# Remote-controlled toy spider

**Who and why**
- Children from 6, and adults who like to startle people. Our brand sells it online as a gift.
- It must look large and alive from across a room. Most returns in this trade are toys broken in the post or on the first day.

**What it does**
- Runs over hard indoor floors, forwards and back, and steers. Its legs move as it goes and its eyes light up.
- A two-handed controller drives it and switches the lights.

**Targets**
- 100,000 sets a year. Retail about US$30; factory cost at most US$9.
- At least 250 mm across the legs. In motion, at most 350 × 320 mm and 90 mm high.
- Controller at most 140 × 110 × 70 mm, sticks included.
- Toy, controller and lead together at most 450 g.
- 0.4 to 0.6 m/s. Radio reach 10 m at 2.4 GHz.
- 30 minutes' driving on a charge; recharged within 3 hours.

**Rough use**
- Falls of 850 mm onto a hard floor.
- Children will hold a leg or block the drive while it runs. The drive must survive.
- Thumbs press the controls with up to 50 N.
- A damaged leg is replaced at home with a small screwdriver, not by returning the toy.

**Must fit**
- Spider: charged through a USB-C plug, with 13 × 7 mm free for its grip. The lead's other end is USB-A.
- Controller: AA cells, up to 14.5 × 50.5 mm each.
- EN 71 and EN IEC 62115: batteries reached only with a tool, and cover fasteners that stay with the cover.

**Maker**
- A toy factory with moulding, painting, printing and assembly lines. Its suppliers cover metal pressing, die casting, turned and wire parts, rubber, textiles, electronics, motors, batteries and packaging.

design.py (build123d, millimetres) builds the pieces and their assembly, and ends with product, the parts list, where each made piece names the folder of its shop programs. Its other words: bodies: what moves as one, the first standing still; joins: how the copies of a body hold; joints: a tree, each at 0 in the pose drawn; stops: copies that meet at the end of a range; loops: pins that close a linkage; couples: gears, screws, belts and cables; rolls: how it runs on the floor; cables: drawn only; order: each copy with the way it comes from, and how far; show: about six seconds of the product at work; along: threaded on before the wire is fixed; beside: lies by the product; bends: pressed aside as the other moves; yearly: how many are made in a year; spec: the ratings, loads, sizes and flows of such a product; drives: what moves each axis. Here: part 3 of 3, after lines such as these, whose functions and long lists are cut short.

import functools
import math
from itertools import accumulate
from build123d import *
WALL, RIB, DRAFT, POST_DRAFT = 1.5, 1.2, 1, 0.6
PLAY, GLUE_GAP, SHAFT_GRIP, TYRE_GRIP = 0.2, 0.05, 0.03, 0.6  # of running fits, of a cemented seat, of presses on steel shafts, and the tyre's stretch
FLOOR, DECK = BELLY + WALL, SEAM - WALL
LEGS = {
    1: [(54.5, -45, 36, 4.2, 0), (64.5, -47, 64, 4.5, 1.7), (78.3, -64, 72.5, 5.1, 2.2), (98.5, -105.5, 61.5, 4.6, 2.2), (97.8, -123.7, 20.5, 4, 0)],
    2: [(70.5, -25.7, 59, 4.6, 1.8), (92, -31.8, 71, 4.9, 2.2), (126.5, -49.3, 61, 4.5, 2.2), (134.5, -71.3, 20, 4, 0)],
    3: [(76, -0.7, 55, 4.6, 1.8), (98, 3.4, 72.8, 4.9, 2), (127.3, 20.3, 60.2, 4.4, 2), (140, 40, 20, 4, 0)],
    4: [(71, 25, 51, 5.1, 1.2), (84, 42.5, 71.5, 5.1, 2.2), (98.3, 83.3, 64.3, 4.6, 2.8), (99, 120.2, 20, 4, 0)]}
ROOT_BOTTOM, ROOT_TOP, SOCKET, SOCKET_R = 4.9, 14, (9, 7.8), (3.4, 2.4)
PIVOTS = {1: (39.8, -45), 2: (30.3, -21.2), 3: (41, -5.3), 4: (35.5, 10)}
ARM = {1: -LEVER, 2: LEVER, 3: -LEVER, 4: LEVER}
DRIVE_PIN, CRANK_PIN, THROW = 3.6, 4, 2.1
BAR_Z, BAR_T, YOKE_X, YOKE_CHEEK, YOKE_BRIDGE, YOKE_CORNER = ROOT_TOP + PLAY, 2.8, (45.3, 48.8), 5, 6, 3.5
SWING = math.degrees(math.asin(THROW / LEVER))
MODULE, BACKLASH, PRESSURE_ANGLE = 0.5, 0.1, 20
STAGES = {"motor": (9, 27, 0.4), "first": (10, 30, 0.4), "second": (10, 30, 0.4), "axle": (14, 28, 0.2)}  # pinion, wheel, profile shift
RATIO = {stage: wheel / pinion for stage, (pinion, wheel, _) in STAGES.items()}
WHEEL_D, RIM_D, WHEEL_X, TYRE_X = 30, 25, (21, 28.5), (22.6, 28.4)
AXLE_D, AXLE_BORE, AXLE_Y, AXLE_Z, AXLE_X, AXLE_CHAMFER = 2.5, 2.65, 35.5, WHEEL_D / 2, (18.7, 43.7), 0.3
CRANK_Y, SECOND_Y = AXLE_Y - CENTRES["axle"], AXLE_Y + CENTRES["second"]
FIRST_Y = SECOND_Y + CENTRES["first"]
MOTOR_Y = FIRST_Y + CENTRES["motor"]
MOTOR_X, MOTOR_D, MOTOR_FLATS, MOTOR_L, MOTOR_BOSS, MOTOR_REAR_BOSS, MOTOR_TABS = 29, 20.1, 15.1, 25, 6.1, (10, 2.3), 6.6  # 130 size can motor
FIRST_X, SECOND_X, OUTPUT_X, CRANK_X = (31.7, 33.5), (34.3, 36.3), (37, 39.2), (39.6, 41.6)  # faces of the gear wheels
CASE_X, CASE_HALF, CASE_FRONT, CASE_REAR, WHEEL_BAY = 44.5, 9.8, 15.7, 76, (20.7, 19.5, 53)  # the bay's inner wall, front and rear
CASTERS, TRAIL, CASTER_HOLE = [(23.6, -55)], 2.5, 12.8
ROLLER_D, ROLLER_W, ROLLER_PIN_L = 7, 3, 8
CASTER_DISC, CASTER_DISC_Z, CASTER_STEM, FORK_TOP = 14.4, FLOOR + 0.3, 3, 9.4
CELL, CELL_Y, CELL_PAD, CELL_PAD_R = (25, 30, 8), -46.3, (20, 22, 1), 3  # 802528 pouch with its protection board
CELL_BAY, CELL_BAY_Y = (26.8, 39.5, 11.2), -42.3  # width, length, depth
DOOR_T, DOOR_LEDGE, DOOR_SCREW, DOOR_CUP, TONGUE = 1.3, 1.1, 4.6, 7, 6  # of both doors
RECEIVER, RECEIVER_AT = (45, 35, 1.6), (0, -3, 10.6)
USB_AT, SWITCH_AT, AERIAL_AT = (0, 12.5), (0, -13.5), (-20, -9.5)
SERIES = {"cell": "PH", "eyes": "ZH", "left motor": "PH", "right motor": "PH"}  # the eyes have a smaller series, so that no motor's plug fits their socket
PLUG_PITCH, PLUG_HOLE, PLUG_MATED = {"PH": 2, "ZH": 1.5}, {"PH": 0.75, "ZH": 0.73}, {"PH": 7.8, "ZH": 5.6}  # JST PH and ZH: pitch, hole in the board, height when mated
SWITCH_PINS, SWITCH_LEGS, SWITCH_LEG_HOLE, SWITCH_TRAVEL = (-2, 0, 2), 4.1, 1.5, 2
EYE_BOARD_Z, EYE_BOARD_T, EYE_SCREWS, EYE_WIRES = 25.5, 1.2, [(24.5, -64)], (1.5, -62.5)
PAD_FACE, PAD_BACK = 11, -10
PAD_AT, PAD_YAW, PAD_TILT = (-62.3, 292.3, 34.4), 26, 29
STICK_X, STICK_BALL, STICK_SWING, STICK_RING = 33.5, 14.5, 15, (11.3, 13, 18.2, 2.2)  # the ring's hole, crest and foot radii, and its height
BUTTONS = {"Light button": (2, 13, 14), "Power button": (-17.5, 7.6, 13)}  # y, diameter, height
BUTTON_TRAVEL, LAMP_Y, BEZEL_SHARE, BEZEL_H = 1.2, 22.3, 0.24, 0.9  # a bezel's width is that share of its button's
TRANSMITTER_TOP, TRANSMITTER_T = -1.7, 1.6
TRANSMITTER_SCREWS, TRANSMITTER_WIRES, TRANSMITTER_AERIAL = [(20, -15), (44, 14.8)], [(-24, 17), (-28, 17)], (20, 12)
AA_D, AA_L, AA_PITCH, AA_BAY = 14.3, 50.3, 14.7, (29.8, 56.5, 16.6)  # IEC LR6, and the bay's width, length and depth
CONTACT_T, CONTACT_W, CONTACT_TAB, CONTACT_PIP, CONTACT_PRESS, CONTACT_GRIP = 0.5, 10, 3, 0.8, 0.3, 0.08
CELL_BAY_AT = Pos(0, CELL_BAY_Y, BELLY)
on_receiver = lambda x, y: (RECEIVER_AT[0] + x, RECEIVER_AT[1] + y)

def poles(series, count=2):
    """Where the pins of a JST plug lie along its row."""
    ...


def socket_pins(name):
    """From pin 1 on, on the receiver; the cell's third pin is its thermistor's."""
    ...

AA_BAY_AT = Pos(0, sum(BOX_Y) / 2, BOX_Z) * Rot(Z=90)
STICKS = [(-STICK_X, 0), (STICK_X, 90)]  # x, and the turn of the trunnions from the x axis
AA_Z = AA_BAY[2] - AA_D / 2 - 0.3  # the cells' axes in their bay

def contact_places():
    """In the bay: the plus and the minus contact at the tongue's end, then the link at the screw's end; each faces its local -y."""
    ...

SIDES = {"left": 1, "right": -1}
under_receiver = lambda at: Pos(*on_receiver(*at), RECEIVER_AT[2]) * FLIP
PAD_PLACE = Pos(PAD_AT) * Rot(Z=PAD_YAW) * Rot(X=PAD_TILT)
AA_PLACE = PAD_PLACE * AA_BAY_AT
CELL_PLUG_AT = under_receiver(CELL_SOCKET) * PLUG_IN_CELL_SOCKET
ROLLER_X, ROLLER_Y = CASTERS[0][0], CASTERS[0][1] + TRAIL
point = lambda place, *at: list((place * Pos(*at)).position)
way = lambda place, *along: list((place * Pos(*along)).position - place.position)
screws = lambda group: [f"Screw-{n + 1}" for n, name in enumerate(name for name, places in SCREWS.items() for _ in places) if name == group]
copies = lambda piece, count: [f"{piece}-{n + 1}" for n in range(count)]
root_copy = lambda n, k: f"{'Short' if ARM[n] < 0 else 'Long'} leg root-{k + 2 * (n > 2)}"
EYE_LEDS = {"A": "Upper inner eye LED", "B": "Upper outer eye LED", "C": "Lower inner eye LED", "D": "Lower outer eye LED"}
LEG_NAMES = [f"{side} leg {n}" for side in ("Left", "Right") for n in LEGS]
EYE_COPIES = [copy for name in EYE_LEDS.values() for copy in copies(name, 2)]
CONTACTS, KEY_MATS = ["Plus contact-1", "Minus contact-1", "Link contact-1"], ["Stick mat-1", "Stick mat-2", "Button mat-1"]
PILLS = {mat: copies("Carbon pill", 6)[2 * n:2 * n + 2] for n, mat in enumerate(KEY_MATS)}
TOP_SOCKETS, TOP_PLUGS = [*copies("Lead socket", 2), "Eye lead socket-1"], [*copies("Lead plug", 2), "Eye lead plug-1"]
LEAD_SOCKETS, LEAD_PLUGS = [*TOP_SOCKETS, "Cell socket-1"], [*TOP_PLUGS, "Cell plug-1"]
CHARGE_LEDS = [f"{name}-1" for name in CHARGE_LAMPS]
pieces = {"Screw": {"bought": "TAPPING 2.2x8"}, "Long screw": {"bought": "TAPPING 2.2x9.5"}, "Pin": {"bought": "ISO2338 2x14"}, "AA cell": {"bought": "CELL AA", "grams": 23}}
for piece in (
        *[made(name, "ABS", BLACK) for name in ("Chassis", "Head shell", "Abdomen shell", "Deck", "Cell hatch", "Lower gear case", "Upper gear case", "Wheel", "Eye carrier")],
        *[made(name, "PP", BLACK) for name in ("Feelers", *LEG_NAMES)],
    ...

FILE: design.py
X, Y, Z, BELOW = [1, 0, 0], [0, 1, 0], [0, 0, 1], [0, 0, -1]
FACE, BACK = way(PAD_PLACE, 0, 0, 1), way(PAD_PLACE, 0, 0, -1)
put = lambda names, towards=None, travel=30: {"put": names if isinstance(names, list) else [names], **({"from": towards, "travel": travel} if towards else {})}
group = lambda name, *steps: {"group": name, "steps": list(steps)}
hinge = lambda name, at, axis, on="frame", **more: {"name": name, "type": "hinge", "on": on, "moves": name, "at": at, "axis": axis, **more}
bodies, joints, loops, couples, drives, joins, sub_assemblies, shafts = {"frame": ["Chassis-1"]}, [], [], [], [], [], [], []


def roll_in(name, stage, y):
    """A shaft comes down beside the one that lies in the case already, meets its pinion, and rolls over the pitch point into its seats."""
    pitch_point = [0, y + MODULE * STAGES[stage][1] / 2, AXLE_Z]
    return {"put": [name], "turn": {"at": pitch_point, "axis": X, "angle": -18}, "path": [[0, -1.3, 0.65], [0, 0, 25]]}


for k, (name, side) in enumerate(SIDES.items(), 1):
    out, inward = [side, 0, 0], [-side, 0, 0]
    bodies.update({
        f"{name} wheel": [f"{piece}-{k}" for piece in ("Half axle", "Wheel", "Tyre", "Output gear", "Clutch pinion", "Clutch spring")],
        f"{name} second gear": [f"Second gear-{k}"], f"{name} first gear": [f"First gear-{k}"], f"{name} rotor": [f"Motor shaft-{k}", f"Motor pinion-{k}"],
        f"{name} crank": [f"Crank gear-{k}"], f"{name} bar": [f"{name.title()} slide bar-1"],
        f"{name} caster": [f"Caster fork-{k}", f"Roller pin-{k}"], f"{name} roller": [f"Front roller-{k}"],
        **{f"{name} leg {n}": [root_copy(n, k), f"{name.title()} leg {n}-1", screws("legs")[2 * n + k - 3]] for n in LEGS}})
    joints += [hinge(f"{name} {shaft}", [side * x, y, AXLE_Z], X) for shaft, x, y in (
        ("wheel", sum(TYRE_X) / 2, AXLE_Y), ("second gear", SECOND_X[0], SECOND_Y), ("first gear", FIRST_X[0], FIRST_Y), ("rotor", MOTOR_X, MOTOR_Y), ("crank", CRANK_X[0], CRANK_Y))]
    joints += [hinge(f"{name} caster", [side * ROLLER_X, ROLLER_Y - TRAIL, (FORK_TOP + DECK) / 2], Z, holds_by="load"),
               hinge(f"{name} roller", [side * ROLLER_X, ROLLER_Y, ROLLER_D / 2], X, f"{name} caster"),
               {"name": f"{name} bar", "type": "slide", "on": "frame", "moves": f"{name} bar", "at": [side * PIVOTS[2][0], PIVOTS[2][1], BAR_Z + BAR_T / 2], "axis": Y, "range": [-THROW, THROW]},
               *[hinge(f"{name} leg {n}", [side * x, y, (ROOT_BOTTOM + ROOT_TOP) / 2], Z, range=[-round(SWING, 1), round(SWING, 1)]) for n, (x, y) in PIVOTS.items()]]
    couples += [{"follows": f"{name} second gear", "drive": f"{name} wheel", "ratio": -RATIO["second"], "between": [f"Second gear-{k}", f"Output gear-{k}"]},
                {"follows": f"{name} first gear", "drive": f"{name} second gear", "ratio": -RATIO["first"], "between": [f"First gear-{k}", f"Second gear-{k}"]},
                {"follows": f"{name} rotor", "drive": f"{name} first gear", "ratio": -RATIO["motor"], "between": [f"Motor pinion-{k}", f"First gear-{k}"]},
                {"follows": f"{name} crank", "drive": f"{name} wheel", "ratio": -1 / RATIO["axle"], "between": [f"Crank gear-{k}", f"Clutch pinion-{k}"]}]
    loops += [{"between": [f"{name} bar", f"{name} crank"], "type": "slot", "at": [side * sum(YOKE_X) / 2, CRANK_Y, AXLE_Z + side * THROW], "axis": X, "along": Z},
              *[{"between": [f"{name} bar", f"{name} leg {n}"], "type": "slot", "at": [side * (x + ARM[n]), y, BAR_Z + BAR_T / 2], "axis": Z, "along": X} for n, (x, y) in PIVOTS.items()]]
    # 0.35 mN m at 8000 rpm through 27:1, of which three quarters arrive; the clutch sets the peak
    drives.append({"joint": f"{name} wheel", "by": [f"Motor-{k}", f"Motor shaft-{k}"], "rated": 0.007, "peak": 0.025, "speed": 1780})
    joins += [[f"Motor pinion-{k}", f"Motor shaft-{k}", "press"], [f"Wheel-{k}", f"Half axle-{k}", "press"], [f"Clutch pinion-{k}", f"Half axle-{k}", "press"], [f"Tyre-{k}", f"Wheel-{k}", "press"],
              [f"Roller pin-{k}", f"Caster fork-{k}", "press"]]
    sub_assemblies += [
        group(f"{name} motor", put([f"Motor-{k}", f"Motor shaft-{k}"]), put(f"Motor pinion-{k}", out, 10)),
        group(f"{name} tyred wheel", put(f"Wheel-{k}"), put(f"Tyre-{k}", out, 10)),
        group(f"{name} axle", put(f"Half axle-{k}"), put(f"Clutch pinion-{k}", out, 10), put(f"Output gear-{k}", inward), put(f"Clutch spring-{k}", inward), put(f"@{name} tyred wheel", inward)),
        *[group(f"{name} {gear.lower()}", put(f"Pin-{pin}"), put(f"{gear}-{k}", out, 16)) for gear, pin in (("First gear", k), ("Second gear", k + 2))],
        group(f"{name} caster", put(f"Caster fork-{k}"), put(f"Front roller-{k}", BELOW, 10), put(f"Roller pin-{k}", out, 10))]
    shafts += [put(f"@{name} motor", Z), roll_in(f"@{name} first gear", "motor", FIRST_Y), roll_in(f"@{name} second gear", "first", SECOND_Y),
               roll_in(f"@{name} axle", "second", AXLE_Y), roll_in(f"Crank gear-{k}", "axle", CRANK_Y)]

bodies.update({"power switch": ["Power switch lever-1"], "drive stick": ["Stick rocker-1", "Stick cap-1"], "steering stick": ["Stick rocker-2", "Stick cap-2"],
               "light button": ["Light button-1"], "power button": ["Power button-1"]})
joints += [{"name": "power switch", "type": "slide", "on": "frame", "moves": "power switch", "at": point(under_receiver(SWITCH_AT), 0, 0, 4), "axis": [-1, 0, 0], "range": [0, SWITCH_TRAVEL],
            "holds_by": ["Power switch-1", "Power switch lever-1"]},
           {"name": "controller", "type": "slide", "on": "frame", "moves": "controller", "at": list(PAD_AT), "axis": Z, "range": [0, 100], "loose": True},
           *[hinge(name, point(PAD_PLACE, x, 0, 0), way(PAD_PLACE * Rot(Z=turn), 1, 0, 0), "controller", range=[-STICK_SWING, STICK_SWING], holds_by="hand") for name, (x, turn) in zip(("drive stick", "steering stick"), STICKS)],
           *[{"name": name.lower(), "type": "slide", "on": "controller", "moves": name.lower(), "at": point(PAD_PLACE, 0, y, PAD_FACE), "axis": BACK, "range": [0, BUTTON_TRAVEL], "holds_by": "hand"} for name, (y, _, _) in BUTTONS.items()]]
joins += [["Cell pad-1", "Chassis-1", "glue"], ["Lithium cell-1", "Cell pad-1", "glue"], *[[copy, "Transmitter board-1", "solder"] for copy in ("Pilot LED-1", "Transmitter aerial-1")],
          *[[copy, "Receiver board-1", "solder"] for copy in ("Charging socket-1", "Power switch-1", "Receiver aerial-1", *CHARGE_LEDS, *LEAD_SOCKETS)],
          *[[plug, socket, "press"] for plug, socket in zip(LEAD_PLUGS, LEAD_SOCKETS)], *[[copy, "Eye board-1", "solder"] for copy in EYE_COPIES],
          *[[f"Stick cap-{k}", f"Stick rocker-{k}", "glue"] for k in (1, 2)], *[[copy, "Transmitter board-1", "press"] for copy in KEY_MATS],
          *[[mat, pill, "overmould"] for mat, pills in PILLS.items() for pill in pills],
          *[[copy, "Controller back shell-1", "press"] for copy in CONTACTS]]
bodies["controller"] = ["Controller front shell-1", "Controller back shell-1", "Battery door-1", *KEY_MATS, *copies("Carbon pill", 6),
                        "Transmitter board-1", "Pilot LED-1", "Transmitter aerial-1", *CONTACTS, *copies("AA cell", 2), *screws("transmitter"), *screws("shells"), "Cover screw-2"]
CHARGING_LEAD = ["Charging lead-1", "USB-A plug-1", "USB-C plug-1"]


def swing_in(name, place, bay, outward):
    """A door goes in tongue first, and is swung shut."""
    return {"put": [name], "turn": {"at": point(place, 0, bay[1] / 2 + DOOR_LEDGE + PLAY, WALL), "axis": way(place, 1, 0, 0), "angle": 12},
            "path": [way(place, 0, -2.4, -0.5), [20 * v for v in outward]]}


order = [
    *sub_assemblies,
    group("gearbox", put("Lower gear case-1"), *shafts, put("Upper gear case-1", Z), put(screws("case"), Z, 12)),
    group("receiver", put("Receiver board-1"), put(["Charging socket-1", "Cell socket-1", *CHARGE_LEDS], BELOW, 6), put(["Power switch-1", "Power switch lever-1"], BELOW, 6), put([*TOP_SOCKETS, "Receiver aerial-1"], Z, 6)),
    group("eyes", put("Eye board-1"), put("Eye carrier-1", Z, 6), *[put(copies(EYE_LEDS[eye], 2), Z, 25) for eye in "DCBA"]),
    group("head", put("Head shell-1"), {"put": ["@eyes"], "path": [[0, 9, 0], [0, 0, -35]]}, put(screws("eyes"), BELOW, 15)),
    *[group(mat.lower(), put(mat), put(pills, BACK, 3)) for mat, pills in PILLS.items()],
    group("transmitter", put("Transmitter board-1"), *[put(f"@{mat.lower()}", FACE, 8) for mat in KEY_MATS], put(["Pilot LED-1", "Transmitter aerial-1"], FACE, 8)),
    group("cell box", put("Controller back shell-1"), put(CONTACTS, BACK, 25)),
    group("controller", put("Controller front shell-1"), put([*copies("Stick rocker", 2), "Light button-1", "Power button-1"], BACK), put("@transmitter", BACK), put(screws("transmitter"), BACK, 12),
          put("@cell box", BACK), put(screws("shells"), BACK, 20), put(copies("Stick cap", 2), FACE, 10), put(copies("AA cell", 2), BACK, 25),
          swing_in("Battery door-1", AA_PLACE, AA_BAY, BACK), put("Cover screw-2", BACK, 15)),
    put("Chassis-1"), put("@gearbox", Z), put(copies("Long screw", 2), Z, 15), put("@receiver", Z), put(screws("receiver"), Z, 15),
    *[put(f"@{name} caster", Z) for name in SIDES], put([*copies("Short leg root", 4), *copies("Long leg root", 4)], Z), put(["Left slide bar-1", "Right slide bar-1"], Z),
    put("Deck-1", Z, 40), put(screws("deck"), Z, 15), put("Feelers-1", Z), put(screws("feelers"), Z, 15), put(TOP_PLUGS, Z, 20),
    put("@head", Z, 40), put(screws("head"), BELOW, 40), put("Abdomen shell-1", Z, 60), put(screws("abdomen"), BELOW, 20),
    put([f"{name}-1" for name in LEG_NAMES], Z, 15), put(screws("legs"), BELOW, 15),
    {"put": ["Cell plug-1"], "path": [[0, -7, 0], [0, 0, -20]]}, put("Cell pad-1", BELOW, 15), put("Lithium cell-1", BELOW, 15),
    swing_in("Cell hatch-1", CELL_BAY_AT, CELL_BAY, BELOW), put("Cover screw-1", BELOW, 15),
    put("@controller", Z, 20), put(CHARGING_LEAD, Z, 20)]


def wire(colour, *points, body="frame"):
    """A 1 mm lead through these points of a body."""
    ways = [Vector(b) - Vector(a) for a, b in zip([points[0], *points], [*points[1:], points[-1]])]
    return {"d": 1, "finish": f"{colour} pvc", "through": [[body, list(p), list(w.normalized())] for p, w in zip(points, ways)]}


def from_plug(name, pole, rise=3.5):
    x, y = on_receiver(*socket_pins(name)[pole])
    top = RECEIVER_AT[2] + RECEIVER[2] + PLUG_MATED[SERIES[name]]
    return [(x, y, top), (x, y, top + rise)]


# The leads are 30 to 50 longer than their ways, so that cell and head can be lifted out and unplugged; drawn without that slack
cables = []
for colour, along, rise in zip(("red", "black", "yellow"), poles(SERIES["cell"], 3), (2.4, 1.2, 0)):
    (x, y, z), end = point(CELL_PLUG_AT, along, 0, PLUG_MATED[SERIES["cell"]]), CELL_Y + CELL[1] / 2
    cables.append(wire(colour, (x, y, z), (x + 0.3, y - 1.3, z), (x + 3, y - 3, z + rise), (x + 11, y - 3.1, z + rise), (x + 13.7, end + 1.3, z + 1.2), (x + 14, end, z + 1.2)))
for pole, (colour, wide) in enumerate((("red", -1), ("black", 1))):
    lid = AXLE_Z + CASE_HALF
    cables.append(wire(colour, *from_plug("eyes", pole), (8 + wide, -28, 30), (3 + wide * 1.5, -50, 33), (wide * EYE_WIRES[0], EYE_WIRES[1], 31), (wide * EYE_WIRES[0], EYE_WIRES[1], EYE_BOARD_Z + EYE_BOARD_T)))
    for name, side in SIDES.items():
        tab = (side * 1.6, MOTOR_Y + wide * MOTOR_TABS)
        cables.append(wire(colour, *from_plug(f"{name} motor", pole, 4), (side * (13 + wide), 12, 29), (side * (7 + wide), 40, lid + 4), (side * (3.5 + wide), tab[1] - 6, lid + 5 + wide), (*tab, lid), (*tab, AXLE_Z + 1)))
    tab = point(AA_BAY_AT * contact_places()[pole], 0, -CONTACT_T / 2, AA_BAY[2] - AA_Z + WALL + 3)
    x, y = TRANSMITTER_WIRES[pole]
    cables.append(wire(colour, *[point(PAD_PLACE, *p) for p in (tab, (*tab[:2], tab[2] + 2), (x, y, -7), (x, y, TRANSMITTER_TOP - TRANSMITTER_T))], body="controller"))

product = {
    "name": "Remote-controlled toy spider",
    "yearly": 100000,
    "pieces": pieces, "bodies": bodies, "joins": joins, "joints": joints, "loops": loops, "couples": couples, "drives": drives,
    "stops": [*[{"joint": name.lower(), "at": BUTTON_TRAVEL, "between": [f"{name}-1", "Transmitter board-1"]} for name in BUTTONS],
              *[{"joint": f"{name} stick", "at": end, "between": [f"Stick rocker-{k}", "Transmitter board-1"]} for k, name in enumerate(("drive", "steering"), 1) for end in (-STICK_SWING, STICK_SWING)]],
    "bends": [*[[f"Stick mat-{k}", f"Stick rocker-{k}"] for k in (1, 2)], *[["Button mat-1", f"{name}-1"] for name in BUTTONS]],
    "rolls": {"along": [0, -1, 0], "wheels": [["left wheel", "Tyre-1"], ["right wheel", "Tyre-2"], ["left roller", "Front roller-1"], ["right roller", "Front roller-2"]]},
    "beside": CHARGING_LEAD,
    # Rails of the spider: the cell, 3.7 V and 3 A, behind a resettable fuse that holds 0.75 A, by a keyed three-pole plug; the belly switch turns it on through a MOSFET; 3.3 V and 200 mA for controller and radio.
    # A TP4056 charges it at 240 mA from the USB-C socket's 5 V, and only between 0 and 45 C by the cell's thermistor; the belly's lamps show red while it charges and green when it is full.
    # Each motor (0.26 A running, 1.1 A stalled) hangs on a DRV8837 bridge (1.8 A), by its own pair of leads and keyed plug. The eyes (8 x 10 mA) hang on a MOSFET, by a third pair with a smaller plug (1 A).
    # The hand controller runs on two AA cells, 3 V and 25 mA, behind a resettable fuse and a MOSFET against reversed cells. There are no brakes, encoders or other sensors.
    # Stopping the motors when the sticks are let go, the signal is lost or the cell is charging is the firmware's work, which is left out
    "cables": cables,
    "order": order,
    "show": [{"move": {"power switch": SWITCH_TRAVEL, "light button": BUTTON_TRAVEL}, "seconds": 0.3}, {"light": True, "move": {"light button": 0, "drive stick": -STICK_SWING}, "seconds": 0.3},
             {"move": {"roll": 380}, "seconds": 2.5, "steady": True}, {"move": {"steering stick": STICK_SWING, "left caster": 90, "right caster": 90}, "seconds": 0.3},
             {"move": {"steering stick": 0, "drive stick": STICK_SWING, "left caster": 180, "right caster": 180}, "seconds": 0.3},
             {"move": {"roll": 0}, "seconds": 2.5, "steady": True}, {"move": {"drive stick": 0}, "seconds": 0.2}],
    # The mass is an estimate: spider 240 g, controller with its cells 120 g, lead 10 g.
    "spec": {"grams": 370, "volts": 3.7, "watts": 2.3, "run_hours": 0.5, "use": "toy", "drop_mm": 850}}
